We sell pool-care products under our own brand and have them made under contract. Owners of private pools ask us for a machine that cleans by itself, so we want a corded, tracked robotic pool cleaner, 60,000 a year.

1. It cleans the floor, walls and waterline of tiled, painted and lined pools up to 5 m deep, and scrubs a strip at least 220 mm wide.
2. It travels at 8.5 m/min or more, reverses, and turns both ways by itself.
3. It draws at least 10 m³/h of water, holds back dirt down to 0.1 mm, and stores 3 litres of it. The owner empties it without tools.
4. It runs from our poolside box: 29 V DC, 150 W continuous, through 18 m of floating two-core cable, 6.5 mm across.
5. Everything electrical in the water is IP68 at 5 m. A cycle lasts two hours, in water up to 35 °C with the usual chlorine or salt. Between cycles the robot lies in the sun.
6. It is no larger than 480 × 440 × 310 mm and weighs no more than 8.5 kg dry, without the cable.
7. One person lifts it out by one grip. The grip and all that it hangs on bear 200 N, as the robot comes up full of water, which then drains by itself.
8. A track that jams on a drain or a step breaks nothing.
9. A finger 12 mm thick and 80 mm long can't touch the turning pump, whether the robot is shut or open for emptying.
10. The owner can clear a blocked pump with common screwdrivers.

The maker is an injection moulding shop with assembly by hand. It has no line for sewing or wrapping soft parts.

## Design

**What the pool asks**

Four cases set the sizes:
- Climbing: the tracks lift the robot's weight in water, so that weight must be small.
- A jam: the drive motor is limited to 3.5 N m, and everything after it must stand that.
- Lifting out: 200 N at the handle.
- Depth: 5 m of water is 0.05 MPa, or about 620 N on a motor housing 126 mm across inside.

**Four choices that fix the layout**

| Question | Loser, at the brief's limits | Choice |
|---|---|---|
| How to turn | Two track motors: a second 410 g gearmotor instead of an 83 g steering motor adds 3.2 N under water, which costs a third 0.35 litre float | One track motor; the pump's jet steers |
| Where to filter | After the pump: leaves and grit go through the propeller and can jam in the 1 mm gap at its tips | Basket before the pump |
| Rear brush | At wheel speed: 25 rpm on a 34 mm radius is 5.4 m/min, slower than the tracks | Own pinion: 100 rpm, 21.6 m/min |
| Pump motor's heat | Still air in a 2 mm gap: about 200 K for 21 W | Poured thermal paste: about 3 K |

Water enters a slot in the floor, rises through a soft valve into the basket, leaves through four mesh walls and reaches the propeller behind. All motors sit in one dry housing, so seals are needed only at three shafts, one socket and the housing's own two joints.

**One motor for two tracks and two brushes**

The gearmotor gives 1.5 N m at 100 rpm. A 12-tooth pinion drives a 48-tooth ring inside the right large wheel. That gives 25 rpm and, with 39 track pitches of 10 mm, 9.8 m/min. The pull is 1.5 × 4 / 0.062 = 97 N before losses, against about 7 N of weight in water plus brush drag. The right track turns the front brush, whose core carries the torque across to the left track. The rear brush's pinion runs in the same ring.

In a jam the pinion's teeth push with 3.5 / 0.012 = 292 N, or 311 N along the line of action.
- This acts 21 mm outside the outer shaft bearing. With 14 mm between bearings, that one carries 311 × 35 / 14 = 780 N, and the 10 mm shaft sees 67 MPa in bending. A floating tang keeps the side load off the reducer.
- The 7 mm square presses on the acetal with about 20 MPa, if the load spreads over its length.
- The track carries 226 N on 109 mm² of band, or 2.1 MPa.
- The large wheel's hollow stub sees about 14 MPa, even if track pull and tooth force add up: 537 N × 28 mm / 1,045 mm³.

**Light enough to climb**

Two foam floats under the side ducts lift about 3.2 N each and leave some 7 N of weight. Two smaller floats and a steel bar trim the balance. On a wall the jet presses the robot on: 3.3 kg/s × 1.4 m/s is about 5 N at the speed in the top outlet's grille, and suction under the skirt adds to it. The robot stands on the tracks' large ends and the front brush; the small ends ride 7 mm up, ready for steps and walls.

**Moving and steering the water**

The propeller is 68 mm across with a 36 mm hub. At 2,800 rpm and 48 mm mean pitch, water without slip would pass at 21 m³/h; I expect about 12 through basket and grille. The propeller needs about 0.25 N m, which is all that the 75 W motor is rated for.

A hood above it turns 80° each way and sends the jet to the top outlet or to one side. Its motor gives 0.15 × 58 / 12 = 0.73 N m before losses. Four vanes split the chimney into channels 11.4 mm wide.

**Heat and depth**

The pump motor loses 4 A × 24 V − 75 W = 21 W. Through the paste and 2.5 mm of wet plastic its case runs about 23 K over the water, so near 58 °C in a warm pool. The drive gearmotor loses up to 13 W into some 2 mm of air; its temperature must be calculated, and may call for paste too. Water pressure pushes the housing's cover on; ribs on cover and floor are to carry it, but their stress is still to be found. The O-ring is squeezed by about a fifth.

**Pieces**

| Pieces | Material | Process and what it asks |
|---|---|---|
| Tub, shell, lid, lid duct, cowl, handle, covers, outlets, pocket plates | ASA, for the sun | Injection moulded; slides for side openings |
| Pump duct, manifold | ABS | Injection moulded; ducts lean so that the manifold lifts out |
| Wheels, brush adapters, holders | PBT-GF30 | Injection moulded; drafted journals |
| Housing, cover, nose, propeller, diverter | PP-GF30 | Injection moulded; bearing seats then bored |
| Bushes, pinions, pins, clips, stem, discs, hinge bracket, latch | Acetal | Injection moulded; runs wet without grease |
| Tracks | TPU | Moulded as endless loops |
| Brush skins, skirt, inlet valve | TPE | Moulded in one piece, as nothing can be sewn or wrapped |
| Basket, bail, door, panels | PP | Injection moulded; panels round die-cut polyester mesh |
| Brush cores | PVC | Extruded and sawn, with keys inside |
| Floats | Foam | Blown in shut moulds |
| Drain flap | EPDM | Pressed |
| Output shaft; trim weight | Stainless 316 | Turned, milled and ground; sawn and drilled |
| Springs | Stainless 316 | Coiled |
| Motor mounts | Galvanised steel | Stamped; they stay dry |
| Board | FR4 | Etched and soldered |

Motors, bearings, lip seals, O-rings, connectors, paste and screws are bought.

**The cable**

It enters through a split grommet and loops at 20 mm radius round a grooved shoe. Two screws clamp it there, to keep a tug off the plug; their hold is untested. There is no swivel, so the controller has to balance left and right turns. Leads to the housing's cover have service loops, so they plug in with the cover raised.

**Assembly and service**

The motor unit is built and sealed first, then screwed into the tub from below. Brushes, wheels, tracks and side covers follow, then the shell. Propeller, hood and manifold go in through the deck, under the cowl. To clear the pump, the owner undoes two cowl screws and three manifold screws; one more frees the propeller. For emptying, a latch frees the lid and two springs raise the basket by up to 8 mm, less the fuller it is.

**Check against the brief**

1. Scrubbed width: met, 293 mm in front and 250 mm behind, of 220. Climbing and waterline: to be tested, once the skirt's suction is worked out.
2. Speed: met, 9.8 of 8.5 m/min at rated torque. Reversing: met, by the drive motor's bridge. Turning by jet: to be tested; the hood leaves some 350 mm² open to the top when it points aside, so the side thrust left needs a sum.
3. Flow: to be tested, about 12 m³/h expected. Dirt down to 0.1 mm: missed; the mesh is 0.07 mm, but the basket's rim has 0.2 mm of play round the lid's spigot, and while the springs outpush the pump's pull, the door stands 0.2 mm off both the basket's floor and the inlet. Soft TPE lips must close all three gaps before release. Their section has to be worked out, so that they seal over the 0.4 mm that the basket moves between lid and seats; then what gets past, and whether lid and door still latch easily, have to be tested. Store: met, over 3.5 litres of 3. Emptying without tools: met, by two latches and a bail. A clogged long panel may bulge about 4 mm; its ribs must grow unless its seat stays tight.
4. Power: to be tested on the real cable. The motors take 5.35 A × 24 V = 128 W, which leaves 22 W for the cable and asks for cores of about 0.8 mm². Both gearmotors at their current limits would briefly bring the motors alone to 176 W, so the controller must slow the pump meanwhile.
5. IP68, two-hour heat and chlorine: to be tested. Strong chlorine attacks acetal; pieces that fail need another plastic. Sun: not shown; tracks, brushes and acetal need UV-stable grades. The springs are 316, as salt can pit 304.
6. Size and mass: met, 427 × 394 × 274 mm of 480 × 440 × 310, and 7.5 of 8.5 kg.
7. Lifting: to be tested. The whole 200 N passes through two toes under the shell's deck; these, the handle's screws and the shell's posts lack a stress sum. Draining through seven slots: to be tested.
8. Jam: to be tested. The shaft holds at 67 of 316's 200 MPa, its outer bearing at 780 of some 1,270 N. Tooth roots and warm plastic aren't worked out. If the rear brush jams instead, its pinion overhangs the holder and can tip it; the holder's screws and the drive adapter's plastic square must be sized for that.
9. Fingers, shut: met. The chimney's channels are 11.4 mm wide, and the side grilles over 100 mm from the propeller. With the basket out, the 17 mm gap under the throat would let a finger in, and the controller stops a dry pump, but that is no guard. So 16 upright bars on the housing's cover stand in the gap, at most 10.2 mm apart at their inner ends. A push of 10 N bends a bar's tip by about 0.5 mm, so two bars pushed apart leave 11.2 mm. That is close, on an assumed push: the open case isn't shown until the bars are thicker or proven at a harder one. The bars take about 15% of the gap; what they cost in flow has to be measured.
10. Pump access: met, six cross-head screws.

The model doesn't have the TPE lips from point 3 yet. Making 60,000 a year isn't shown; mould cavities and assembly minutes are to be counted.

design.py (build123d, millimetres) builds the pieces and their assembly, and ends with product, the parts list, where each made piece names the folder of its shop programs. Its other words: bodies: what moves as one, the first standing still; joins: how the copies of a body hold; joints: a tree, each at 0 in the pose drawn; after: joints that move first; holds_by: the pair that keeps a setting, or hand, or load; stops: copies that meet at the end of a range; couples: gears, screws, belts and cables; rolls: how it runs on the floor; cables: drawn only; order: each copy with the way it comes from, and how far; show: about six seconds of the product at work; comes_out: pulls right out; along: threaded on before the wire is fixed; limbs: a latch, tab or flap that bends as part of its piece; yearly: how many are made in a year; spec: the ratings, loads, sizes and flows of such a product; drives: what moves each axis. Part 1 of 4:

FILE: design.py
"""Tracked robotic pool cleaner. X runs across it, Y along its travel (small wheels at -Y), Z up."""

import math
from functools import cache
from itertools import accumulate

from build123d import *


# ---- Mouldings and screws
WALL = 2.5
TUB_WALL, SHELL_WALL, COVER_WALL = 3.3, 3.2, 3
DRAFT = 0.6
PILOT, CLEAR, BOSS = 1.65, 2.25, 4.2  # radii for an ST 4.2 screw
SMALL_PILOT, SMALL_CLEAR, SMALL_BOSS = 1.15, 1.6, 3.1  # radii for an ST 2.9 screw

# ---- Tracks and wheels; places are (y, z)
TRACK_X, TRACK_W = 177, 34
BAND_OUT, LUG_TOP, BAND_IN, TOOTH_TIP = 1, 3.45, 2.2, 7.7  # from the track's pitch line
TRACK_SHORT = 1.2  # the track is moulded this much short at each wheel, and goes on with 0.5% of stretch
TRACK_TEETH, LARGE_TEETH, SMALL_TEETH, TRACK_PITCH = 94, 39, 21, 10
LARGE_R = LARGE_TEETH * TRACK_PITCH / math.tau
SMALL_R = SMALL_TEETH * TRACK_PITCH / math.tau
LARGE = (161, LARGE_R + LUG_TOP)
SMALL = (-157, 43.5)
WHEELBASE = math.dist(LARGE, SMALL)
SLOPE = math.degrees(math.atan2(LARGE[1] - SMALL[1], LARGE[0] - SMALL[0]))
WHEEL_IN, FLANGE_Z, FLANGE_T = -15, 10.8, 2  # along the axle from the middle of the track
STUB_X, STUB_END, STUB_R, STUB_BOSS_X = 159, 189.4, 13, 168
ARM_X, ARM_OUT, ARM_R, ARM_TUBE_END, BUSH_X = 150.6, 158.5, 33, 176, 153.6
ARM_RIBS, ARM_RIB_X = [(5, -258), (15, -243)], 161  # from the line between the axles, and the end from the large axle
HEX_FLATS, HEX_X, ADAPTER_X = 21, 135, 150
COVER_X, COVER_LARGE, COVER_SMALL, COVER_RISE = 194.7, 58.5, 29.5, 2.5
COVER_POSTS = [(s, k * w) for s, w in ((-80, 27), (-238, 15)) for k in (1, -1)]  # from the large axle
COVER_CLIPS = [(-74, 1, 143.1), (-252, -1, 138)]  # place, way of the barb, x of the catch
SOCKET_X = 172

# ---- Gearing inside the large wheel
MODULE, PINION_TEETH, RING_TEETH, SHIFT, BACKLASH = 2, 12, 48, 0.4, 0.4
MESH = MODULE * (RING_TEETH - PINION_TEETH) / 2
DRIVE_ANGLE, SCRUB_ANGLE = 158, -60
PINION_X, PINION_W, SQUARE, SQUARE_D = 162, 16, 7, 9.4  # a pinion sits on a square: across its flats and its corners


def polar(centre, r, angle):
    return (centre[0] + r * math.cos(math.radians(angle)), centre[1] + r * math.sin(math.radians(angle)))


DRIVE = polar(LARGE, MESH, DRIVE_ANGLE)
SCRUB = polar(LARGE, MESH, SCRUB_ANGLE)

# ---- Brushes: half length, radius of the core, radius over the blades, rows, blades in a row
BRUSH = (147.4, 25, SMALL[1], 14, 11)
SCRUBBER = (126, 18, SCRUB[1], 12, 9)
FINS, FIN_PITCH, SKIN, CORE_WALL, CORE_KEY = 22, 13.3, 3.2, 3.5, 3
STRETCH, SKIN_LEAD = 0.4, 8  # of a skin's bore on its core, and the length of its flared ends
SLIT = 1.6
FRONT_BAY, REAR_BAY, EAR_X, EAR_OUT, EAR_R = 47.5, 36.5, 145.6, 149, 54.9
ROOF_Z = SCRUB[1] + REAR_BAY
SHELF_Y, BRACE_Z, BRACE_T = (170, 192), 88, 2.4  # what braces a large wheel's stub on the rear bay's roof
HOLDER_X, HOLDER_SCREWS, JOURNAL_R, JOURNAL_END = 131, [(-20, 4), (20, 4)], 7, 158

# ---- Hull. Plans run from the middle of the small end round to the middle of the large end.
# Shell: a point of the lower edge, of the upper edge, and how far the wall bellies between them.
SHELL = [
    ((0, -175), (0, -150), 1.5),
    ((50, -173), (42, -148.5), 1.5),
    ((95, -168), (78, -143.5), 1.5),
    ((126, -158), (102, -133), 1.5),
    ((146, -135), (119, -114), 1.5),
    ((155.5, -95), (130, -82), 1.5),
    ((158.5, -30), (137, -24), 2),
    ((158.5, 50), (138, 46), 3),
    ((157.4, 125), (137, 108), 4),
    ((155, 182), (130, 154), 6),
    ((128, 207), (107, 180), 5.5),
    ((65, 215), (56, 191), 4),
    ((0, 218), (0, 194), 4),
]
FOOT_PLAN, TOP_PLAN, BELLY = zip(*SHELL)
TUB_PLAN = [
    (0, -152), (45, -150.5), (87, -146), (115, -138), (134.5, -118), (143.5, -86), (147, -30), (147.7, 50), (147.7, 122),
    (144, 170), (120, 197), (62, 206), (0, 209),
]
LID_MARGIN = [10, 10, 10, 8.5, 6.5, 5, 5, 5, 5, 5, 5, 5, 5]
FOOT = (131, -0.235)  # height at y = 0 and slope of the joint between tub and shell
TOP = (234.5, -0.075)  # the same for the shell's rim
FLOOR_Z, FLARE, RIM_LAND = 15, 9, 2.2
RIB_PITCH, RIB_H, RIB_END_Y, RIB_FOOT_Z = 7.1, 1.0, 62, 67
SHELL_POSTS = [(90, -119, 165), (84, 171, 150)]  # x, y, height of the joint
NOTCH_X, NOTCH_Z, NOTCH_SAG = 62.3, 224, 8.5
DECK_OPENING = [
    (NOTCH_X, -165), (NOTCH_X, -104), (113, -104, 9), (113, 53, 3), (91, 53, 6), (91, 78, 6), (122, 78, 4), (122, 140, 10),
    (110, 160, 4), (72, 160, 3), (72, 182, 6),
]
OUTLET = [(47, 219), (126, 211.5), (125, 162), (47.5, 186)]
OUTLET_THROAT = [(64, 210), (118, 206), (118, 174), (64, 188)]
OUTLET_IN, DUCT_END, CELL, CELL_WEB = 119, 128, 14, 1.3
BARB_SLOT_X, BARB_SPARE = 124.5, 1  # an outlet's barbs still catch if the duct lies this much short

# ---- Floor of the tub
BASKET_Y = -28
INLET, INLET_TOP = (70, 12.5), 72
SPRING_X, SPRING_D, SPRING_WIRE, SPRING_FREE = 91, 15, 1.5, 48  # 43 N on the basket, which rises 8 mm
GUIDE_TOP, GUIDE_LEAD, GUIDE_T, SEAT_GAP = 90, 12, 3.4, 0.3
POCKET, POCKET_IN, POCKET_OUT, POCKET_SCREW = (-9, 41, 43, 22.5), 122, 150.5, 52  # y, z, half length, half height
SKIRT = (125, 38, 98)  # half length, half width, cross strips
SKIRT_PLUGS = [(x, BASKET_Y + k * (SKIRT[1] + 5)) for x in (-110, -55, 0, 55, 110) for k in (1, -1)]
DRAIN_X, DRAIN_Y, DRAIN_TOP, DRAIN_LEAN, FLAP_T = 80, -94.5, 72, 8, 1.6  # the recess in the front bay, in which the flap swings
FLAP_PLUGS = [(x, -111) for x in (-66, -22, 22, 66)]
WEIGHT, WEIGHT_Y, WEIGHT_Z, WEIGHT_SCREW = (140, 20, 6), -74, 30, 30

# ---- Lid, cowl and handle
DOME_X = [0, 20, 40, 60, 80, 100, 120, 144]
DOME = [
    (-162, [245, 245, 245.5, 247, 248.5, 249, 248.5, 247]),
    (-125, [254, 254, 253.5, 252, 250, 248, 246, 243]),
    (-88, [264, 263, 259.5, 254, 250, 248, 245.5, 241.5]),
    (-45, [268.5, 267.5, 264, 255.5, 249, 246.5, 243.5, 239]),
    (0, [271.5, 270.5, 267, 257.5, 249, 244.5, 241, 236]),
    (40, [273, 271.5, 267.5, 258, 249.5, 243, 238, 232.5]),
    (78, [271, 270, 265.5, 257.5, 250, 243, 236, 229]),
    (112, [266, 265.5, 263, 258, 251, 243.5, 234, 225]),
    (146, [258, 257.5, 255.5, 251.5, 244.5, 237, 228.5, 220.5]),
]
SEAM = [(150, 81), (66, 77, 14), (47, 108, 30), (33, 142)]
TAIL_Y, SCOOP_Y, COWL_PROUD, COWL_SCREW, RIM_R = 136, 137, 0.8, (100, 65), 2
MOUTH, MOUTH_TILT, MOUTH_SIZE, MOUTH_R, GRILLE_TILT = (-122.5, 263.3), 22.5, (44, 25.5), 12, 17
NOZZLE = [(0, 0, MOUTH_TILT), (5.5, 3.5, 19), (10.5, 9.5, 14.5), (15, 19, 9), (20, 33, 3)]  # depth under the mouth, growth, tilt
LIP_X, LIP_Z, LIP_SAG = 61, 227.3, 3
HINGE, HINGE_R, HINGE_FLAT, LID_OPEN, LID_OFF = (-141.5, 240), 3, 2, 100, 50
CHEEK = [(5.5, -6), (-9, -13.5)]  # the lid's edge that meets the stop, from the hinge
BRACKET_SCREWS, BRACKET_Z, BAFFLE_Y = [(71, -114), (71, -134)], 213, -116
BRACKET_X, BRACKET_LOW, BRACKET_WALL, HINGE_PIN_X = NOTCH_X - 0.7, BRACKET_Z - 3, 228.2, 57
FLUTES, FLUTE_PITCH, FLUTE_Z = 25, 4, 216.5  # in the wall behind the lid's lip
PLATE_Z, PLATE_HALF, DUCT_HALF, SPIGOT_H = 228, 104, 45, 3.8
TROUGH_FRONT, TROUGH_GAP = [(-111, PLATE_Z), (-144, 238)], 0.2  # it ends beyond the last cells of the grille
DUCT_SCREWS = [(k * 68, y) for y in (-70, 22) for k in (1, -1)]
LATCH_SCREW, LATCH_Z, LATCH_HALF, TONGUE_HALF = (18, 118), 247, 34.5, 12
# Handle: x and z of its middle line, the fall there, and how far out its front edge lies
ARCH = [(0, 258.5, 0, 0.6), (36, 258, 3, 0.6), (65, 255, 14, 0.5), (85, 246, 40, 0.05), (96, 232, 65, -0.6), (100, 216, 82, -0.7)]
ARCH_FOOT, ARCH_LEAN, GRIP_HALF, GRIP_FRONT, GRIP_BACK = (158.6, 226), 0.45, 12, 20, 11
GRIP_SCREWS = [(k * x, z) for x, z, _, _ in ARCH[1:4:2] for k in (1, -1)]
PEG, PEG_Z = (99, 150), 212

# ---- Basket
BASKET, BASKET_Z, BASKET_TOP, BASKET_FLANGE = (101, 64), 58, PLATE_Z - 0.1, 212
PANEL_Z, PANEL_HALF, LONG_PANEL, SHORT_PANEL, MESH_T = 137, 69, 90, 53, 0.3
PANEL_IN, PANEL_OUT, BAR_HALF, BAR_RIB = 1.6, 2.2, 1.5, 8  # a panel's frame and bars, from the face of its seat
BAIL_Z, BAIL_HALF = 221, 6
DOOR_HINGE, DOOR_OPEN, DOOR_HALF, HATCH = (-83, 52), 100, 81, (78, 46)
CATCH_Y, CATCH_Z, CATCH_HALF = BASKET_Y + BASKET[1] - 1.8, 67, 6  # the door's catch, on the outside of the rear wall
PIN_R, PIN_GRIP, PIVOT_R, PIVOT_L = 2.3, 7.4, 2.8, 4.6

# ---- Motor unit
UNIT = (0, 125.5)
PUMP = (0, 100)
BOWL_Z, JOINT_Z, BOWL_R, POT_R, POT_Z = DRIVE[1], 132, 63, 28.3, 26
PUMP_MOTOR_R, PAD_Z = 26, 76
FLOOR_RIBS, COVER_RIBS = (70, 94, 120), (0, 45, 97, 135, 180, 225, 270, 315)  # angles about the pump
LEGS, LEG_Z = [(42, 88), (-42, 88), (-52, 123), (108, DRIVE[0] - 26)], 42
CLIP_ANGLES, LUG_R, LUG_T, CLIP_W = range(45, 316, 54), 74, 2.8, 16
MOTOR_X, BARREL_END, NOSE_R, NOSE_SCREW = 122, 134, 13.8, 33
INNER_BEARING_X, NOSE_BEARING_X, NOSE_SEAL_X, BEARING_W = 132, 146, 154, 6  # a 6901 and a 6900 carry the pinion
MOUNT_T, MOUNT_Z = 1.9, 126
GEARMOTOR_SCREWS = [polar((0, 0), 14, a) for a in range(45, 360, 90)]
MOUNT_KEY_R, MOUNT_KEYS = 19, 4
MOUNT_SCREWS = [(31, 84), (-31, 84), (-10, 134)]
PUMP_SCREWS = [polar(PUMP, 19, a) for a in (0, 180)]
STEER_MODULE, HOOD_TEETH, STEM_TEETH, STEER_ANGLE, STEER_RANGE = 1.5, 58, 12, 150, 80
STEM = polar(PUMP, STEER_MODULE * (HOOD_TEETH + STEM_TEETH) / 2, STEER_ANGLE)
STEER_SCREWS = [polar(STEM, 8.5, a) for a in (90, 270)]
PROP_Z, PROP_R, PROP_HUB_R, PROP_PITCH, PROP_SWEEP = 163, 34, 18, 48, 100
PROP_CAMBER = 22  # a blade's pitch is this much less at its leading edge, and this much more at its trailing edge
PROP_EDGE = 0.4  # the share of a blade's thickness that is left at both edges
THROAT_R, TABLE_Z, HOOD_Z, HOOD_R, PILLAR_Z = 35, 177, 186, 41.2, 150
PILLAR_ANGLES = (0, 97, 180)
PILLARS = [polar(PUMP, 56, a) for a in PILLAR_ANGLES]
MANIFOLD_SCREWS = [polar(PUMP, 54, a) for a in (124, 221, 319)]
DUCT_JOINT, WING = 62, (76, 116)  # x at which the manifold meets the side ducts; y of the wings that carry these
SIDE_DUCT = [
    (0, [(75, 210), (117, 206.9), (117, 186.9), (75, 186.9)]),
    (DUCT_JOINT, [(73.5, 210.8), (118, 207.5), (118, 186.2), (73.5, 186.2)]),
]  # x, section
CHIMNEY, CHIMNEY_BACK = (31.5, 48, 72.5), 91.5  # half width, front, shoulder; its middle reaches back over the hood's crown
GUARD_VANES, VANE_T, GUARD_BARS = 4, 1.5, 16
VANE_PITCH = (2 * CHIMNEY[0] + VANE_T) / (GUARD_VANES + 1)
PUMP_FLOAT, PUMP_FLOAT_AT, PUMP_FLOAT_FLOOR = (65, 104, 56), (110.5, 108, 165), 12  # size, middle of its top, foam over the washers
FLOAT_BOSSES = [(-11.5, 175), (11.5, 171.5)]  # x from the middle, top of the pilot hole
FLOAT_SCREW_Z = PUMP_FLOAT_AT[2] - PUMP_FLOAT_FLOOR
BOARD_Z, BOARD_T, BOARD_R = 104, 1.6, 59.5
BOARD_SCREWS = [(-22, 138), (-6, 179), (34, 166.5)]
BOARD_PLUGS = {"supply": (-31, 151), "pump": (38, 138), "drive": (19, 136.5), "steer": (-1, 136.5), "hall": (9, 136.5)}
VH, XH, PH2, PH3 = (7.9, 8.5, 16.5), (7.4, 5.8, 9.8), (5.9, 4.5, 8), (7.9, 4.5, 8)  # JST headers with their plugs in
VH_PITCH, VH_PIN = 3.96, 1.7
CABLE_D, CABLE_Y, SOCKET_AT, LOOP_X = 6.5, 162, -26, (14, 54)
LOOP_MIDDLE, LOOP_R, LOOP_Z, CABLE_BITE = sum(LOOP_X) / 2, (LOOP_X[1] - LOOP_X[0]) / 2, 161, 0.6
CLIP_POSTS, CLIP_Z, CLIP_T = [(LOOP_MIDDLE, CABLE_Y + k * 9.5) for k in (1, -1)], 156, 4
GROMMET_Z, GROMMET_R = 211, 10.5  # the cable's plug passes through this hole

# Output shaft, from its coupling end
SHAFT_X, COLLAR_D, INNER_D, SHOULDER_D, JOURNAL_D, SEAL_D = 124.5, 15.5, 12.01, 11.9, 10.01, 9.97
COLLAR_L, SHOULDER_L = INNER_BEARING_X - SHAFT_X, NOSE_BEARING_X - SHAFT_X
INNER_L, SEAT_L = COLLAR_L + BEARING_W + 0.5, SHOULDER_L + BEARING_W + 0.5
JOURNAL_L, SHAFT_L = PINION_X - SHAFT_X - 0.3, PINION_X + PINION_W - WALL - SHAFT_X
TANG, SLOT_W, SLOT_L, END_THREAD_L, END_HOLE_L = 5, 5.15, 6, 7, 9

X, Y = Plane.YZ, Plane.XZ.reverse()  # sketch planes across X, with (y, z), and across Y, with (x, -z)
INF = 400


# ---- Sketches and features
def area(points):
    """Positive if the polygon runs anticlockwise."""
    return sum(a[0] * b[1] - a[1] * b[0] for a, b in zip(points, [*points[1:], points[0]])) / 2


def outline(points, plane=Plane.XY, r=0):
    """A polygon with corners of radius r, or of a point's third number."""
    points = points if area(points) > 0 else points[::-1]
    spots, corners, edges = [Vector(p[0], p[1]) for p in points], [], []
    for k, p in enumerate(spots):
        radius = points[k][2] if len(points[k]) > 2 else r
        u, v = (spots[k - 1] - p).normalized(), (spots[(k + 1) % len(spots)] - p).normalized()
        half = math.radians(u.get_angle(v)) / 2
        back = radius / math.tan(half)
        corners.append(
            (p + u * back, p + (u + v).normalized() * radius * (1 / math.sin(half) - 1), p + v * back) if radius else (p, p, p)
        )
    for (a, m, b), (c, _, _) in zip(corners, corners[1:] + corners[:1]):
        if (a - b).length > 1e-6:
            edges.append(Edge.make_three_point_arc(a, m, b))
        if (b - c).length > 1e-6:
            edges.append(Edge.make_line(b, c))
    return plane * Face(Wire(edges))


def disc(r, at=(0, 0), plane=Plane.XY):
    return plane * Face(Wire.make_circle(r, Plane((*at, 0))))


def rectangle(x0, x1, y0, y1):
    return [(x0, y0), (x1, y0), (x1, y1), (x0, y1)]


def symmetric(half):
    return [*half, *[(-p[0], *p[1:]) for p in reversed(half) if p[0]]]


def hexagon(flats, at=(0, 0)):
    return [polar(at, flats / math.sqrt(3), a) for a in range(30, 360, 60)]


def inset(points, d):
    """The polygon with each side moved inward by d."""
    spots = [Vector(p[0], p[1]) for p in points]
    way = math.copysign(1, area(points))
    moved = []
    for k, p in enumerate(spots):
        u, v = ((b - a).normalized().cross(Vector(0, 0, -way)) for a, b in ((spots[k - 1], p), (p, spots[(k + 1) % len(spots)])))
        q = p + (u + v) * d / (1 + u.dot(v))
        moved.append((q.X, q.Y, *points[k][2:]))
    return moved


def prism(sketch, z0, z1, draft=0, r=0, plane=Plane.XY):
    """A flat sketch or polygon drawn from z0, where it has its size, to z1, narrowing by the draft."""
    face = Pos(0, 0, z0) * (sketch if isinstance(sketch, Face) else outline(sketch, r=r))
    face = face if face.normal_at().Z * (z1 - z0) > 0 else -face
    way = Vector(0, 0, z1 - z0)
    return plane * (Solid.extrude_taper(face, way, draft) if draft else Solid.extrude(face, way))


def block(x0, x1, y0, y1, z0, z1, draft=0, r=0, plane=Plane.XY):
    return prism(rectangle(x0, x1, y0, y1), z0, z1, draft, r, plane)


def turned(profile, at=(0, 0), plane=Plane.XY, r=0):
    return plane * (Pos(*at) * Solid.revolve(outline(profile, Plane.XZ, r), 360, Axis.Z))


def post(r, z0, z1, at=(0, 0), draft=DRAFT, plane=Plane.XY):
    """A round boss or hole of radius r at z0, narrowing toward z1."""
    return turned([(0, z0), (r, z0), (r - abs(z1 - z0) * math.tan(math.radians(draft)), z1), (0, z1)], at, plane)


def pilot(z0, z1, at=(0, 0), r=PILOT, plane=Plane.XY):
    """The hole for a thread-forming screw that enters at z0, with its lead-in."""
    way = math.copysign(1, z1 - z0)
    return turned(
        [
            (0, z0 - way), (r + 0.5, z0 - way), (r + 0.5, z0), (r + 0.03, z0 + 0.6 * way), (r + 0.03 - 0.009 * abs(z1 - z0), z1),
            (0, z1),
        ],
        at,
        plane,
    )


def across(profile, x0=-INF, x1=INF, draft=0, r=0):
    return prism(profile, x0, x1, draft, r, X)


def both(*solids):
    return [s for solid in solids for s in (solid, solid.mirror(Plane.YZ))]


def around(solid, count, start=0, at=(0, 0)):
    return [solid.rotate(Axis((*at, 0), (0, 0, 1)), start + k * 360 / count) for k in range(count)]


def join(*solids):
    add(list(solids))


def cut(*solids):
    add(list(solids), mode=Mode.SUBTRACT)


def keep(solid):
    add(solid, mode=Mode.INTERSECT)


def flatted(d, flats):
    """The section of a shaft with two flats."""
    x, y = flats / 2, math.sqrt(d * d - flats * flats) / 2
    return Face(
        Wire(
            [
                e
                for k in (1, -1)
                for e in (
                    Edge.make_line((k * x, -k * y), (k * x, k * y)),
                    Edge.make_three_point_arc((k * x, k * y), (0, k * d / 2), (-k * x, k * y)),
                )
            ]
        )
    )


def flank(module, teeth, shift, thin, r):
    """Half the angle of an involute tooth at radius r."""
    base = module * teeth / 2 * math.cos(math.radians(20))
    involute = lambda a: math.tan(a) - a
    thick = module * (math.pi / 2 + 2 * shift * math.tan(math.radians(20))) - thin
    return math.degrees(thick / (module * teeth) + involute(math.radians(20)) - involute(math.acos(min(base / r, 1))))


def gear(module, teeth, shift, thin, which=None):
    """A spur gear's outline with a tooth on +X; which: the teeth of a sector."""
    root, tip = module * (teeth / 2 + shift - 1.25), module * (teeth / 2 + shift + 1)
    radii = [root + (tip - root) * f for f in (0, 0.25, 0.5, 0.75, 1)]
    angles = [360 * k / teeth for k in which or range(teeth)]
    half = [flank(module, teeth, shift, thin, r) for r in radii]
    at = lambda r, a: polar((0, 0), r, a)
    edges = []
    for a, b in zip(angles, [*angles[1:], angles[0] + 360]):
        edges += [
            Edge.make_spline([at(r, a - h) for r, h in zip(radii, half)]),
            Edge.make_line(at(tip, a - half[-1]), at(tip, a + half[-1])),
            Edge.make_spline([at(r, a + h) for r, h in zip(radii, half)][::-1]),
            Edge.make_three_point_arc(at(root, a + half[0]), at(root, (a + b) / 2), at(root, b - half[0])),
        ]
    return Face(Wire(edges))


def teardrop(large, small, short=0):
    """The outline round both axles, the large one at the origin and the small one on -X; short draws both ends in."""
    a = 90 + math.degrees(math.asin((large - small) / (WHEELBASE - 2 * short)))
    big, little = lambda t: polar((-short, 0), large, t), lambda t: polar((short - WHEELBASE, 0), small, t)
    arcs = [Edge.make_three_point_arc(big(-a), big(0), big(a)), Edge.make_three_point_arc(little(a), little(180), little(-a))]
    return Wire([arcs[0], Edge.make_line(big(a), little(a)), arcs[1], Edge.make_line(little(-a), big(-a))])


def on_track(s):
    """The place s along the track's pitch line, with X pointing outward."""
    span = WHEELBASE - 2 * TRACK_SHORT
    wrap = math.pi / 2 + math.asin((LARGE_R - SMALL_R) / span)
    run = span * math.sin(wrap)
    length = 2 * (LARGE_R * wrap + run + SMALL_R * (math.pi - wrap))
    s, side = (s * length, 1) if s <= 0.5 else ((1 - s) * length, -1)
    along = min(max(s - LARGE_R * wrap, 0), run) / run
    angle = math.degrees(min(s / LARGE_R, wrap) + max(s - LARGE_R * wrap - run, 0) / SMALL_R)
    x, y = polar((-TRACK_SHORT - span * along, 0), LARGE_R + (SMALL_R - LARGE_R) * along, angle)
    return Location((x, side * y, 0), (0, 0, side * angle))


def cleat(*rows):
    """A lug, tooth or fin along X through rows of x, half thickness in Y, half length in Z."""
    return Solid.make_loft([Wire.make_polygon([(x, -w, -h), (x, w, -h), (x, w, h), (x, -w, h)]) for x, w, h in rows], ruled=True)


def honeycomb(centre, bore, z0, z1, plane=Plane.XY):
    """The cells of a grille, as far as they lie inside the bore."""
    spots = [
        (centre[0] + CELL * i * math.sqrt(3) / 2, centre[1] + CELL * (j + i % 2 / 2)) for i in range(-3, 4) for j in range(-2, 2)
    ]
    cells = [
        prism([polar(at, (CELL - CELL_WEB) / math.sqrt(3), a) for a in range(0, 360, 60)], z0, z1, DRAFT, plane=plane)
        for at in spots
    ]
    return [part for cell in cells for part in (cell & bore or Compound()).solids() if part.volume > 0.04 * cell.volume]


# ---- The skin: the bodies that tub, shell, lid, cowl and handle are cut from
def foot_z(y):
    return FOOT[0] + FOOT[1] * y


def top_z(y):
    return TOP[0] + TOP[1] * y


def above(height, lift=0):
    return across([(-INF, height(-INF) + lift), (INF, height(INF) + lift), (INF, INF), (-INF, INF)])


def grown(plan, by):
    """The half plan moved outward, by one size or by one for each point."""
    line = [Vector(*p) for p in ((-plan[1][0], plan[1][1]), *plan, (-plan[-2][0], plan[-2][1]))]
    by = by if isinstance(by, (list, tuple)) else [by] * len(plan)
    ways = [
        ((p - a) / (p - a).length ** 2 + (b - p) / (b - p).length ** 2).normalized() for a, p, b in zip(line, line[1:], line[2:])
    ]
    return [(x + d * t.Y, y - d * t.X) for (x, y), t, d in zip(plan, ways, by)]


def blend(a, b, f):
    return [(p[0] + f * (q[0] - p[0]), p[1] + f * (q[1] - p[1])) for p, q in zip(a, b)]


def ring(plan, height):
    """The closed curve through a half plan and its mirror."""
    run = [0, *accumulate(math.dist(a, b) for a, b in zip(FOOT_PLAN, FOOT_PLAN[1:]))]
    ends = [(plan[1][0] / run[1], 0, 0), (-plan[-2][0] / (run[-1] - run[-2]), 0, 0)]
    half = Edge.make_spline([(x, y, height(y)) for x, y in plan], ends, parameters=run, scale=False)
    return Wire([half, half.mirror(Plane.YZ)])


@cache
def shell_body(depth=0, low=0, high=1):
    """The shell's outside, or the surface that lies depth inside it; 0 is its lower edge and 1 its rim."""
    sections = []
    for t in (low, (low + high) / 2, high):
        plan = grown(blend(FOOT_PLAN, TOP_PLAN, t), [4 * b * t * (1 - t) - 1.04 * depth for b in BELLY])
        sections.append(ring(plan, lambda y: foot_z(y) + t * (top_z(y) - foot_z(y))))
    return Solid.make_loft(sections)


@cache
def tub_body(depth=0):
    """The tub's outside, or the surface that lies depth inside it: a steep wall that flares to the shell."""
    rim, sections = grown(FOOT_PLAN, -2), []
    for d in (170, 130, 96, 70, 50, 35, 24, 15, 9, 4, 0):
        plan = blend(grown(TUB_PLAN, (30 - d) * 0.016), rim, math.exp(-d / FLARE))
        sections.append(ring(grown(plan, -depth), lambda y: foot_z(y) - RIM_LAND - d + 0.85 * depth))
    return Solid.make_loft(sections)


@cache
def dome(depth=0):
    """The top of lid and cowl, or the surface that lies depth under it."""
    sections = []
    for y, heights in DOME:
        crown = [(x, y, z - 1.04 * depth) for x, z in zip(DOME_X, heights)]
        crown = [*[(-x, y, z) for x, y, z in crown[:0:-1]], *crown]
        sides = Wire.make_polygon([crown[-1], (DOME_X[-1], y, 200), (-DOME_X[-1], y, 200), crown[0]], close=False)
        sections.append(Wire([Edge.make_spline(crown, parameters=[p[0] for p in crown]), *sides.edges()]))
    return Solid.make_loft(sections)


def lid_plan(depth=0, low=0):
    """What stands on the shell's rim inside the edge of lid and cowl."""
    plans = [(grown(TOP_PLAN, [-m - depth - 0.1 * h for m in LID_MARGIN]), h) for h in (low, 60)]
    return Solid.make_loft([ring(plan, lambda y: top_z(y) + h) for plan, h in plans], ruled=True)


def mouth(down, grow, tilt=MOUTH_TILT):
    """The rim of the top outlet, moved down and grown."""
    plane = Plane((0, MOUTH[0], MOUTH[1] - down)).rotated((tilt, 0, 0))
    w, h = MOUTH_SIZE[0] + grow, MOUTH_SIZE[1] + grow
    return outline(rectangle(-w, w, -h, h), plane, MOUTH_R + grow * (0.8 if grow > 0 else 0.7)).outer_wire()


@cache
def nozzle(depth=0):
    return Solid.make_loft([mouth(down + 0.85 * depth, grow - 0.7 * depth, tilt) for down, grow, tilt in NOZZLE])


def smile(half, z, sag, y0, y1, splay):
    """All that lies over an arc which sags in the middle, seen from the small end; its sides splay upward."""
    sides = Wire.make_polygon([(half, y0, z), (half + splay, y0, 300), (-half - splay, y0, 300), (-half, y0, z)], close=False)
    return Solid.extrude(
        Face(Wire([Edge.make_three_point_arc((-half, y0, z), (0, y0, z - sag), (half, y0, z)), *sides.edges()])),
        (0, y1 - y0, 0),
    )


def arch_y(z):
    return ARCH_FOOT[0] + ARCH_LEAN * (z - ARCH_FOOT[1])


def grip(reach, depth=0):
    """One half of the handle, reach deep from its leaning joint, or the room that lies depth inside it."""
    sections, way = [], math.copysign(1, reach)
    outer = [(1, -0.1), (1, 0), (0.95, 0.4), (0.77, 0.75), (0.43, 0.95), (0, 1)]
    inner = outer[-2::-1]
    if reach < 0:  # the front half has an edge, from which it slopes into the opening
        outer = [(1.01, -0.1), (1, 0), (0.94, 0.29), (0.8, 0.56), (0.54, 0.79), (0, 1)]
        inner = [(0.35, 0.74), (0.62, 0.5), (0.84, 0.26), (1, 0), (1.05, -0.1)]
    for x, z, fall, edge in [*[(-x, z, -a, edge) for x, z, a, edge in ARCH[:0:-1]], *ARCH]:
        edge, points = edge if reach < 0 else 0, []
        section = [(edge + v * (1 - edge), u) for v, u in outer] + [(edge - v * (1 + edge), u) for v, u in inner]
        section = inset([(v * GRIP_HALF, u * abs(reach)) for v, u in section], depth)[1:-1]
        for k, (v, u) in enumerate(section):
            px, pz = polar((x, z), v, 90 - fall)
            points.append((px, arch_y(pz) + way * (u if 0 < k < 8 else -0.2 * depth), pz))
        sections.append(Wire([Edge.make_spline(points[:5]), Edge.make_spline(points[4:]), Edge.make_line(points[-1], points[0])]))
    return Solid.make_loft(sections)


def bay(centre, r, way, half=INF):
    """The arch over a brush, open downward and toward the end that way points to; half: its drafted end walls."""
    at = lambda a: (lambda p: (centre[0] - way * p[0], centre[1] + p[1]))(polar((0, 0), r, a))
    low = (at(4)[0] - way * (at(4)[1] + 60) * math.tan(math.radians(4)), -60)
    sides = Wire.make_polygon([at(90), (way * INF, at(90)[1]), (way * INF, -60), low, at(4)], close=False)
    arch = across(Face(Wire([Edge.make_three_point_arc(at(4), at(45), at(90)), *sides.edges()])))
    return arch & between(half) if half < INF else arch


def between(half):
    """The room between two side plates, which lean apart toward the floor."""
    return prism(symmetric([(half + 0.0095 * (77 - z), -z) for z in (-70, 260)]), -INF, INF, plane=Y)


def on_side(s, w):
    """(y, z) of a point of the side cover."""
    return polar(polar(LARGE, s, SLOPE), w, SLOPE + 90)


# ---- Running gear. Each piece turns about its Z, which points outward.
def track_band(out, inward):
    return Face(teardrop(LARGE_R + out, SMALL_R + out, TRACK_SHORT), [teardrop(LARGE_R - inward, SMALL_R - inward, TRACK_SHORT)])


def make_track():
    half = TRACK_W / 2
    rows = ((0.4, 3.3, half - 0.7, 2.6), (LUG_TOP, 1.5, half - 1.6, 1.2))  # height, half width and length, radius of the ends
    lug = Solid.make_loft([outline(rectangle(-w, w, -h, h), X.offset(x), r).outer_wire() for x, w, h, r in rows], ruled=True)
    tooth = cleat((0.6 - BAND_IN, 2.4, FLANGE_Z - 0.4), (-TOOTH_TIP, 1.3, FLANGE_Z - 0.8))
    places = [on_track(k / TRACK_TEETH) for k in range(TRACK_TEETH)]
    with BuildPart() as track:
        extrude(track_band(BAND_OUT, BAND_IN), half, both=True)
        for k in (1, -1):  # a raised rim along each edge
            extrude(Pos(0, 0, k * half) * track_band(BAND_OUT + 0.6, 0), 2, dir=(0, 0, -k))
        join(*[place * lug for place in places[::2]], *[place * tooth for place in places])
    return track.part


def sprocket_teeth(r, count):
    tooth = prism(
        [(r - TOOTH_TIP - 1.2, -1.6), (r - BAND_IN - 0.03, -1.6, 0.8), (r - BAND_IN - 0.03, 1.6, 0.8), (r - TOOTH_TIP - 1.2, 1.6)],
        FLANGE_Z,
        WHEEL_IN,
        0.55,
    )
    return around(tooth, count, 180 / count)


def ring_tooth(z, thin):
    tip, root = MODULE * (RING_TEETH / 2 + SHIFT - 1) + thin, MODULE * (RING_TEETH / 2 + SHIFT + 1.25) + 0.5
    side = [
        polar((0, 0), r, 180 / RING_TEETH - flank(MODULE, RING_TEETH, SHIFT, -BACKLASH / 4 - 2.1 * thin, r))
        for r in (tip, (tip + root) / 2, root)
    ]
    up, down = [(x, y, z) for x, y in side], [(x, -y, z) for x, y in side]
    return Wire(
        [
            Edge.make_three_point_arc(*up), Edge.make_line(up[2], down[2]), Edge.make_three_point_arc(*down[::-1]),
            Edge.make_line(down[0], up[0]),
        ]
    )


LARGE_WEB, SMALL_WEB = 6, 2


def make_large_wheel():
    """A sprocket outside and a ring gear inside, on four ribbed spokes"""
    root, inner, web = LARGE_R - TOOTH_TIP - 0.3, MODULE * (RING_TEETH / 2 + SHIFT + 1.25), LARGE_WEB
    with BuildPart() as wheel:
        hub = [(15.7, 11.6), (15.97, WHEEL_IN + 0.6), (16.5, WHEEL_IN), (18.2, WHEEL_IN), (18.45, web)]
        rim = [
            (inner, web), (inner + 0.22, WHEEL_IN), (root - 0.3, WHEEL_IN), (root, FLANGE_Z), (LARGE_R - BAND_IN - 0.2, FLANGE_Z),
            (LARGE_R - BAND_IN - 0.4, FLANGE_Z + FLANGE_T), (inner + 0.4, FLANGE_Z + FLANGE_T), (inner + 0.2, web + WALL),
        ]
        revolve(outline([*hub, *rim, (18.4, web + WALL), (18.3, 12), (16.1, 12)], Plane.XZ), Axis.Z)
        cut(*around(prism([(40.5, -18, 3), (46.3, 0, 40), (40.5, 18, 3), (15, 0, 11)], web - 1, web + 4), 4))
        tooth = Solid.make_loft([ring_tooth(web + 0.5, 0), ring_tooth(WHEEL_IN, 0.2)], ruled=True)
        join(*sprocket_teeth(LARGE_R, LARGE_TEETH), *around(tooth, RING_TEETH, 180 / RING_TEETH))
        join(*around(block(17.5, inner + 1, -0.9, 0.9, web + 2, 11.4, 1), 4, 45))
    return wheel.part


def make_large_bushing():
    """Keyed to the chassis stub by two lugs"""
    z0, z1 = STUB_X - TRACK_X, STUB_END - TRACK_X - 0.2
    with BuildPart() as bushing:
        revolve(
            outline(
                [
                    (STUB_R + 0.6, z0), (19.5, z0), (19.5, WHEEL_IN - 0.3), (15.82, WHEEL_IN - 0.3), (15.55, z1 - 0.6), (15, z1),
                    (STUB_R - 0.18, z1), (STUB_R + 0.12, z0 + 0.5),
                ],
                Plane.XZ,
            ),
            Axis.Z,
        )
        join(*around(block(STUB_R - 1.6, STUB_R + 1, -1.4, 1.4, z1, z1 - 7, 1), 2))
    return bushing.part


def make_wheel_disc():
    """Keeps a large wheel on its stub"""
    z0, z1 = STUB_BOSS_X - TRACK_X, STUB_END - TRACK_X
    with BuildPart() as retainer:
        revolve(
            outline(
                [
                    (CLEAR, z0), (6.6, z0), (7.1, z0 + 0.5), (7.4, z1), (21, z1), (21, z1 + 2), (20.5, z1 + WALL), (5, z1 + WALL),
                    (4.6, z0 + WALL), (CLEAR, z0 + WALL),
                ],
                Plane.XZ,
            ),
            Axis.Z,
        )
        join(*around(block(6.5, STUB_R - 1.9, -1.3, 1.3, z1 + 0.5, z1 - 5, 1), 2))
    return retainer.part


def make_small_wheel():
    """A sprocket on a hollow journal, whose hexagon drives the brush"""
    root, web, step, end = SMALL_R - TOOTH_TIP - 0.3, SMALL_WEB, ADAPTER_X - TRACK_X + 0.3, HEX_X - TRACK_X
    with BuildPart() as wheel:
        rim = [
            (root - 2.7, web), (root - 2.5, WHEEL_IN), (root - 0.3, WHEEL_IN), (root, FLANGE_Z),
            (SMALL_R - BAND_IN - 0.2, FLANGE_Z), (SMALL_R - BAND_IN - 0.4, FLANGE_Z + FLANGE_T),
            (root - 2.4, FLANGE_Z + FLANGE_T), (root - 2.6, web + WALL),
        ]
        revolve(outline([(0, step), (12.2, step), (12.68, step + 0.6), (13, web), *rim, (0, web + WALL)], Plane.XZ), Axis.Z)
        join(prism(hexagon(HEX_FLATS), step, end, DRAFT, 1), *sprocket_teeth(SMALL_R, SMALL_TEETH))
        cut(
            turned(
                [
                    (0, end - 1), (CLEAR, end - 1), (CLEAR, end + WALL), (8, end + WALL), (8.2, step + WALL), (10.1, step + WALL),
                    (10.5, web + 4), (0, web + 4),
                ]
            )
        )
    return wheel.part


def make_small_bushing():
    """Its ribs are pressed into the chassis arm"""
    z0, z1 = BUSH_X - TRACK_X, SMALL_WEB - 0.3
    with BuildPart() as bushing:
        revolve(outline([(12.86, z0), (14.8, z0), (15.1, z0 + 0.4), (15.4, z1), (13.6, z1), (13.15, z1 - 0.5)], Plane.XZ), Axis.Z)
        ribs = turned([(14, z0 + 0.5), (15.3, z0 + 0.5), (16.04, z0 + 2), (16.32, z1), (14, z1)])
        join(*[ribs & rib for rib in around(block(14.5, 18, -1.2, 1.2, z1, z0, DRAFT), 12)])
    return bushing.part


def make_side_cover():
    """A teardrop with a raised panel; z = 0 is the face of its border."""
    def steps(*rows):
        return Solid.make_loft([Pos(0, 0, z) * teardrop(COVER_LARGE - d, COVER_SMALL - d) for d, z in rows], ruled=True)

    seat = SOCKET_X - COVER_X
    with BuildPart() as cover:
        add(steps((0, -3), (0.1, -1), (0.5, -0.3), (1.2, 0), (6.5, 0.2), (11.5, COVER_RISE)))
        cut(steps((2, -3.1), (2.2, -2.6), (7, 0.2 - COVER_WALL), (12, COVER_RISE - COVER_WALL)))
        for at in COVER_POSTS:  # posts, ribs and clips
            join(turned([(0, 0.5), (5.3, 0.5), (5, seat), (3.9, seat), (3.8, seat - 7), (3.2, seat - 8), (0, seat - 8)], at))
            cut(post(2.2, seat - 9, 0, at))
        for rear, front in zip(COVER_POSTS[:2], COVER_POSTS[2:]):
            ends = [(rear[0] - 4, rear[1]), (front[0] + 4, front[1])]
            join(prism([(x, y + 0.8) for x, y in ends] + [(x, y - 0.8) for x, y in ends[::-1]], 0.5, -6, 1))
        for s, way, catch in COVER_CLIPS:
            z = catch - COVER_X
            join(block(s - 1.4, s + 1.4, -7, 7, 0.5, z - 4, 0.55), block(*sorted((s, s + way * 2.7)), -6.6, 6.6, 0.5, -4, 1))
            join(
                prism(
                    [(s, -z), (s + way * 2.5, -z), (s + way * 2.5, 0.6 - z), (s + way * 0.5, 3.9 - z), (s, 3.9 - z)], -6, 6,
                    plane=Y,
                )
            )
    return cover.part


def square(play=0):
    """The section of a shaft's square end."""
    half = (SQUARE + play) / 2
    return (outline(rectangle(-half, half, -half, half)) & disc((SQUARE_D + play) / 2)).face()


def make_pinion():
    """On the motor's output and on the geared brush; core holes leave the hub solid at the square's corners"""
    with BuildPart() as pinion:
        extrude(gear(MODULE, PINION_TEETH, SHIFT, BACKLASH), PINION_W, dir=(0, 0, 1))
        for face, floor in ((0, PINION_W / 2 - 1), (PINION_W, PINION_W / 2 + 1)):
            cut(*around(post(1.3, face, floor, (7.2, 0)), 8, 22.5))
        cut(prism(square(0.26), 0, PINION_W - WALL, 0.52), post(SMALL_CLEAR + 0.1, 0, PINION_W, draft=0))
    return pinion.part


# ---- Brushes
def blades(half, core, r, rows, count):
    """Rows of blades, each slit into flaps, with a short flap in the middle."""
    flap = 2 * half / (count - 0.5)
    ends = [flap * (k + 0.25) for k in range(count // 2 + 1)]
    ends = [*[-z for z in ends[::-1]], *ends]
    row = [
        prism([(core + 1.5, -0.95), (r, -0.55), (r, 0.55), (core + 1.5, 0.95)], a + SLIT / 2, b - SLIT / 2)
        for a, b in zip(ends, ends[1:])
    ]
    return [copy for blade in row for copy in around(blade, rows, 180 / rows)]


def sleeve(half, core):
    """A skin's section; the bore flares at each end, so that it starts on the core and is blown on with air."""
    end = [(core - STRETCH, half - SKIN_LEAD), (core + 0.8, half), (core + SKIN, half)]
    return outline([*end, *[(r, -z) for r, z in end[::-1]]], Plane.XZ)


def make_brush_skin():
    half, core, r, rows, _ = BRUSH
    with BuildPart() as skin:
        revolve(sleeve(half, core), Axis.Z)
        fin = cleat((core + 1.5, 3.2, 0.95), (r - 0.2, 3, 0.55))
        places = [FIN_PITCH * (k - (FINS - 1) / 2) for k in range(FINS)]
        join(*blades(*BRUSH), *[copy for z in places for copy in around(Pos(0, 0, z) * fin, rows)])
        seam = Rot(0, 0, 360 / rows)
        studs = [
            seam * turned(
                [(0, core + 1), (1.6, core + 1), (1.6, core + 5), (2.6, core + 5.5), (0.9, core + 11), (0, core + 11)],
                (0, z + FIN_PITCH / 2),
                X,
            )
            for z in places[::2]
        ]
        join(*studs)
    return skin.part


def make_scrubber_skin():
    half, core = SCRUBBER[:2]
    with BuildPart() as skin:
        revolve(sleeve(half, core), Axis.Z)
        join(*blades(*SCRUBBER))
    return skin.part


def core_section(r):
    """An extruded tube with four keys inside, which carry the torque."""
    keys = around(block(r - CORE_WALL - CORE_KEY, r, -1.25, 1.25, -1, 1), 4)
    return Face(Wire.make_circle(r), [disc(r - CORE_WALL).cut(*keys).faces()[0].outer_wire()])


def brush_core(half, r):
    with BuildPart() as core:
        extrude(core_section(r), half, both=True)
    return core.part


def make_brush_core():
    """The cross shaft between the two tracks"""
    return brush_core(*BRUSH[:2])


def make_scrubber_core():
    return brush_core(*SCRUBBER[:2])


def core_plug(r):
    """A flange on z = 0 with a slotted sleeve that plugs into a brush core."""
    bore = r - CORE_WALL - 0.23
    plug = turned(
        [
            (0, 0), (bore - 2.4, 0), (bore - 2.15, -24), (bore - 0.8, -24), (bore - 0.25, -23), (bore, 0), (r + 3, 0),
            (r + 3, WALL), (0, WALL),
        ]
    )
    return plug.cut(*around(block(bore - 4, bore + 2, -1.6, 1.6, -25, 0, DRAFT), 4))


def make_brush_adapter():
    floor = HEX_X - BRUSH[0]
    with BuildPart() as adapter:
        add(core_plug(BRUSH[1]))
        join(prism(hexagon(HEX_FLATS + 5.4), 0, floor - WALL, DRAFT, 3), post(BOSS, floor - 2, floor - 15))
        cut(prism(hexagon(HEX_FLATS + 0.3), WALL, floor, DRAFT, 0.8), pilot(floor, floor - 15))
    return adapter.part


def scrubber_adapter(end):
    """A plug with a hollow journal that ends at x = end."""
    z = end - SCRUBBER[0]
    shoulder = HOLDER_X - 2 - SCRUBBER[0]
    journal = turned(
        [
            (0, 1), (9.5, 1), (9.5, shoulder - 0.3), (JOURNAL_R, shoulder - 0.3), (JOURNAL_R - 0.0095 * z, z - 0.6),
            (JOURNAL_R - 0.9, z), (0, z),
        ]
    )
    return core_plug(SCRUBBER[1]).fuse(journal).cut(post(4.5, -1, z - WALL))


def make_idle_adapter():
    with BuildPart() as adapter:
        add(scrubber_adapter(JOURNAL_END))
    return adapter.part


def make_drive_adapter():
    """Carries the geared brush's pinion"""
    z0, z1 = PINION_X - SCRUBBER[0] - 0.3, PINION_X - SCRUBBER[0] + PINION_W - WALL
    with BuildPart() as adapter:
        add(scrubber_adapter(PINION_X - 0.3))
        join(prism(square(0.2), z0, z1, 0.52))
        cut(pilot(z1, z1 - 10, r=SMALL_PILOT))
    return adapter.part


HOLDER_L = EAR_X + 0.0095 * (77 - SCRUB[1] - HOLDER_SCREWS[0][1] - BOSS) - HOLDER_X


def make_brush_holder():
    """A bearing eye with two screw bosses"""
    with BuildPart() as holder:
        revolve(outline([(9.5, 0), (12, 0), (11.8, HOLDER_L - 1), (9.02, HOLDER_L - 1), (9.15, 0.4)], Plane.XZ), Axis.Z)
        join(prism(symmetric([(10, -8), (26, 0, 5), (26, 10, 5), (10, 12)]), 0, WALL).cut(post(11, -1, 4, draft=0)))
        for at in HOLDER_SCREWS:
            join(post(BOSS + 0.1, 1, HOLDER_L, at))
            cut(pilot(HOLDER_L, 1.5, at))
    return holder.part


def make_holder_bush():
    """Reaches out through the chassis to the pinion"""
    end = JOURNAL_END - HOLDER_X
    with BuildPart() as bush:
        outside = [(11.5, -2), (11.5, 0), (9.19, 0), (9.08, 12), (8.8, 12.5), (8.65, end)]
        revolve(outline([(JOURNAL_R + 0.6, -2), *outside, (JOURNAL_R - 0.1, end), (JOURNAL_R + 0.18, -1.5)], Plane.XZ), Axis.Z)
    return bush.part

# ---- Hull. These pieces are built in the frame of the robot.
def tub_ribs():
    """Close upright ribs that follow the tub's wall round the small end and up its flare."""
    wall = tub_body().faces().filter_by(GeomType.BSPLINE).sort_by(Axis.X)[-1]
    line = [wall.position_at(k / 1000, 0.8) for k in range(800)]
    ribs, run = [], RIB_PITCH / 2
    for k, (a, b) in enumerate(zip(line, line[1:])):
        run += (b - a).length
        if run < RIB_PITCH or b.Y > RIB_END_Y:
            continue
        run -= RIB_PITCH
        u = (k + 1 - run / (b - a).length) / 1000
        over_bay = SMALL[1] + math.sqrt(max(FRONT_BAY**2 - (b.Y - 1.5 - SMALL[0]) ** 2, 0)) + 0.5
        low = max(over_bay, arm_top(b.Y) - 1) if b.Y < -84 else RIB_FOOT_Z
        first = next(v / 500 for v in range(500) if wall.position_at(u, v / 500).Z > low)
        toe = 3 if -128 < b.Y < -90 else 1.9  # a flatter flank where the side slide leaves the corner
        sections, section = [], [(-toe, -0.6), (-0.3, RIB_H), (0.3, RIB_H), (1.9, -0.6)]
        for v in [0.997 - (0.997 - first) * n / 11 for n in range(12)]:
            p, along = wall.position_at(u, v), (wall.position_at(u + 0.001, v) - wall.position_at(u - 0.001, v)).normalized()
            out = along.cross(wall.position_at(u, v + 0.002) - wall.position_at(u, v - 0.002)).normalized()
            sections.append(Wire.make_polygon([p + along * w + out * h for w, h in section]))
        ribs.append(Solid.make_loft(sections))
    return ribs


def arm_top(y):
    return SMALL[1] + ARM_R + 0.5 + (y - SMALL[0]) * 0.16


def arm():
    """The arm that carries a small wheel: a plate with a rim, a skid, ribs and the bearing tube."""
    y, z = SMALL
    front = y - ARM_R
    shape = [
        (-86, arm_top(-86)), (front, arm_top(front), ARM_R), (front, z - 12, 20), (y - 16, z - 29), (y - 15, 2.5, 1.2),
        (y - 7, 2.5, 1.2), (y + 4, FLOOR_Z, 4), (-86, FLOOR_Z),
    ]
    hollow = [
        (-70, arm_top(-70) - WALL), (front + WALL, arm_top(front + WALL) - WALL, ARM_R - WALL), (front + WALL, z - 11, 17),
        (y - 12, FLOOR_Z + WALL, 4), (-70, FLOOR_Z + WALL),
    ]
    behind = [
        (-60, arm_top(-60) - 3), (y + 32, arm_top(y + 32) - 3), (y + 48.6, z + 24, 40), (y + 52, FLOOR_Z + 3), (-60, FLOOR_Z + 3),
    ]
    solid = across(shape, 118, ARM_OUT, DRAFT).cut(
        bay(SMALL, FRONT_BAY, -1, ARM_X),
        across(hollow, ARM_OUT + 1, BUSH_X, DRAFT),
        across(behind, BUSH_X + 1, 110, DRAFT),
    )
    solid = solid.cut(across([(y - 13.4, 5), (y - 8.6, 5), (y - 2, 13), (y - 13.6, 13)], ARM_OUT + 1, BUSH_X, DRAFT))
    ribs = [  # they carry the track's pull from the tube to the tub's wall
        across([on_side(*p) for p in rectangle(-WHEELBASE, end, k * w - 1.3, k * w + 1.3)], 132, ARM_RIB_X, DRAFT)
        for w, end in ARM_RIBS
        for k in (1, -1)
    ]
    brush_room = bay(SMALL, FRONT_BAY + 1, -1, ARM_X + 1)
    return solid.fuse(post(18.9, BUSH_X - 0.5, ARM_TUBE_END, SMALL, plane=X), *[rib.cut(brush_room) for rib in ribs])


def arm_bore():
    return turned(
        [
            (0, ARM_X - 2), (13.6, ARM_X - 2), (13.6, BUSH_X), (16, BUSH_X), (16.25, ARM_TUBE_END - 0.6), (16.8, ARM_TUBE_END),
            (0, ARM_TUBE_END),
        ],
        SMALL,
        X,
    )


def ear():
    """The plate at the end of the geared brush's bay; a shelf ties its top to the tub"""
    plate = post(EAR_R, 140, EAR_OUT, LARGE, 0, X) & bay(SCRUB, REAR_BAY + 2, 1)
    plate = plate.cut(between(EAR_X), block(-INF, INF, -INF, INF, -INF, FLOOR_Z), block(-INF, INF, SCRUB[0], INF, ROOF_Z, INF))
    shelf = across(rectangle(*SHELF_Y, ROOF_Z - 3, ROOF_Z + 3), 120, EAR_OUT, DRAFT)
    return plate.fuse(shelf.cut(bay(SCRUB, REAR_BAY, 1, EAR_X + 1)))


def ear_holes():
    y, z = SCRUB
    return [
        across([(y - 9.6, 10), (y + 9.6, 10), (y + 9.2, z + 9.2, 9.1), (y - 9.2, z + 9.2, 9.1)], 144, 151),
        *[post(CLEAR, 144, 151, (y + u, z + v), 0, X) for u, v in HOLDER_SCREWS],
    ]


def stub():
    """The hollow axle of a large wheel, with two keyways and a screw boss"""
    tube = turned(
        [
            (STUB_R + 0.22, 140), (STUB_R, STUB_X), (STUB_R - 0.3, STUB_END - 0.6), (STUB_R - 0.8, STUB_END), (10.4, STUB_END),
            (10.1, 140),
        ],
        LARGE,
        X,
    )
    shoulders = [
        across(
            [polar(polar(LARGE, s, a), w, a + 90) for s, w in ((12, -1.1), (18.5, -1.1), (18.5, 1.1), (12, 1.1))], 140, STUB_X,
            DRAFT,
        )
        for a in range(45, 360, 90)
    ]
    brush_room = bay(SCRUB, REAR_BAY + 0.8, 1, EAR_X + 1)
    keyways = across([on_side(*p) for p in rectangle(-16, 16, -1.6, 1.6)], STUB_END + 1, STUB_END - 7.6, DRAFT)
    boss = post(BOSS + 0.3, 140, STUB_BOSS_X, LARGE, plane=X).cut(pilot(STUB_BOSS_X, EAR_OUT + 1, LARGE, plane=X))
    return tube.cut(keyways).fuse(*shoulders).cut(brush_room), boss.cut(brush_room)


def stub_braces():
    """A rib over the bay's roof, from the stub to the shell's post, and a gusset under it beside the brush"""
    x, y, _ = SHELL_POSTS[1]
    wall = lambda z: block(x, STUB_X, y - BRACE_T / 2, y + BRACE_T / 2, ROOF_Z + 1, z, DRAFT)
    side = [(SCRUBBER[0], ROOF_Z + 1), (EAR_X - 3, LARGE[1] - 16), (EAR_X + 1.5, LARGE[1] - 16), (EAR_X + 1.5, ROOF_Z + 1)]
    return wall(BRACE_Z) & tub_body(TUB_WALL / 2), wall(FLOOR_Z) & prism([(u, -z) for u, z in side], 0, INF, plane=Y)


def pocket_room():
    y, z, w, h = POCKET
    return block(y - w, y + w, z - h, z + h, POCKET_OUT + 1, POCKET_IN + WALL, DRAFT, 3, X)


def clip_windows():
    return [
        across([on_side(*p) for p in rectangle(*sorted((s + way * 1.15, s - way * 3)), -7.4, 7.4)], 152, catch - 2)
        for s, way, catch in COVER_CLIPS
    ]


def nose_notch():
    y, z = DRIVE
    w = NOSE_R + 0.3
    return across([(y - w - 0.5, z + 30), (y - w, z - w, w - 0.1), (y + w, z - w, w - 0.1), (y + w + 0.5, z + 30)], 141, 160)


def drain_y(z):
    return DRAIN_Y - (z - FLOOR_Z) * math.tan(math.radians(DRAIN_LEAN))


def drain_recess(depth=0):
    """Room behind the brush for the flap to swing 25 mm, or the surface that lies depth behind it"""
    top, half = DRAIN_TOP + depth, DRAIN_X + depth
    side = [(SMALL[0], 0), (drain_y(0) + depth, 0), (drain_y(top) + depth, top), (SMALL[0], top)]
    return across(side) & block(-half - 1, half + 1, -INF, 0, 0, top, DRAFT)


def drain_windows():
    """Slots from the floor to the recess's roof, so that the tub runs empty"""
    return [block(x - 8.3, x + 8.3, drain_y(DRAIN_TOP) - 2, DRAIN_Y + 6, 80, FLOOR_Z + TUB_WALL, DRAFT) for x in range(-66, 67, 22)]


def inlet_slot():
    w, h = INLET
    return block(-w - 0.5, w + 0.5, BASKET_Y - h - 0.5, BASKET_Y + h + 0.5, FLOOR_Z - 1, INLET_TOP + 1, DRAFT, 3)


def post_hollows():
    return [turned([(0, 50), (6.3, 50), (6, 68), (5.1, 90), (2.6, z - 19), (0, z - 19)], (x, y)) for x, y, z in SHELL_POSTS]


def leg_wells():
    well = [(0, 10), (5.8, 10), (4.7, LEG_Z - WALL), (CLEAR, LEG_Z - WALL), (CLEAR, LEG_Z + 0.5), (0, LEG_Z + 0.5)]
    return [turned(well, at) for at in LEGS]


def plug_holes():
    return [post(2, FLOOR_Z - 1, FLOOR_Z + 4, at, 0) for at in SKIRT_PLUGS] + [
        post(2, DRAIN_TOP - 1, DRAIN_TOP + 4, at, 0) for at in FLAP_PLUGS
    ]


def tub_room(depth=TUB_WALL):
    return tub_body(depth).cut(
        block(-INF, INF, -INF, INF, -INF, FLOOR_Z + depth),
        bay(SMALL, FRONT_BAY + depth, -1),
        drain_recess(depth),
        bay(SCRUB, REAR_BAY + depth, 1),
    )


def side_bosses():
    """Sockets for the side cover's posts, and screw bosses for the pocket plate"""
    bore = [(0, 137), (3.72, 137), (4.03, SOCKET_X - 0.6), (4.6, SOCKET_X), (0, SOCKET_X)]
    sockets = [post(6.5, 138, SOCKET_X, on_side(*p), plane=X).cut(turned(bore, on_side(*p), X)) for p in COVER_POSTS]
    screws, end = [(POCKET[0] + k * POCKET_SCREW, POCKET[1]) for k in (1, -1)], POCKET_OUT + 7
    return sockets + [post(BOSS, 139, end, at, plane=X).cut(pilot(end, 138, at, plane=X)) for at in screws]


def basket_guide(at, angle, back, seat):
    """A rib beside the basket's wall, with a lead-in; its step bears the basket when the pump pulls it down"""
    low, step = FLOOR_Z + TUB_WALL - 1, BASKET_Z - SEAT_GAP
    lean = lambda z: (z - BASKET_Z) * math.tan(math.radians(DRAFT))
    foot = [(-seat - 0.5, low), (-seat, step), (0.4, step)] if seat else [(0.4 + lean(low), low)]
    side = [*foot, (0.4 + lean(GUIDE_TOP - GUIDE_LEAD), GUIDE_TOP - GUIDE_LEAD), (6, GUIDE_TOP), (back - 1, GUIDE_TOP), (back, low)]
    rib = across(side) & block(-GUIDE_T / 2, GUIDE_T / 2, -50, 50, low, GUIDE_TOP + 1, DRAFT)
    return Pos(*at) * Rot(0, 0, angle) * rib


def floor_fittings():
    """The inlet, the shell's posts, a spring seat, the weight's boss and the basket's guides"""
    low, (w, h) = FLOOR_Z + TUB_WALL - 1, INLET
    bays = [bay(SMALL, FRONT_BAY + 1, -1), bay(SCRUB, REAR_BAY + 1, 1)]
    mouth_ = rectangle(-w - 3, w + 3, BASKET_Y - h - 3, BASKET_Y + h + 3)
    rows = ((0, low), (0.55, INLET_TOP - 3), (1.8, INLET_TOP))  # draft, then a lead-in for the door's collar
    inlet = Solid.make_loft([outline(inset(mouth_, d), Plane.XY.offset(z), 5 - d).outer_wire() for d, z in rows], ruled=True)
    fittings = [inlet & block(0, INF, -INF, INF, 0, INF)]
    for x, y, z in SHELL_POSTS:
        pillar = turned([(0, 55), (9, 55), (5, z - 17), (BOSS, z - 14), (BOSS - 0.15, z), (0, z)], (x, y))
        fittings.append(pillar.cut(*bays, pilot(z, z - 16, (x, y))))
    r = SPRING_D / 2 - SPRING_WIRE
    seat = [(r - 2, low), (r + 0.03, low), (r + 0.03, low + 3.5), (r - 0.3, low + 15), (r - 1.7, low + 15)]
    rib = turned(
        [(0, low), (0.6, low), (0.6, low + 2.2), (0.3, low + 3.2), (0, low + 3.2)],
        (SPRING_X + r - 0.35, BASKET_Y),
    )  # three grip the spring's end coil
    boss = post(BOSS, low, WEIGHT_Z, (WEIGHT_SCREW, WEIGHT_Y)).cut(pilot(WEIGHT_Z, low + 1, (WEIGHT_SCREW, WEIGHT_Y)))
    gx, gy = (half - 1.8 for half in BASKET)
    guides = [
        *[basket_guide((gx, BASKET_Y + k * 15), -90, POCKET_IN + 2 - gx, 6) for k in (1, -1)],
        basket_guide((90, BASKET_Y + gy), 0, 14, 6),
        basket_guide((79, BASKET_Y - gy), 180, 13, 0).cut(drain_recess(1)),
    ]
    return [*fittings, turned(seat, (SPRING_X, BASKET_Y)).fuse(*around(rib, 3, 30, (SPRING_X, BASKET_Y))), boss, *guides]
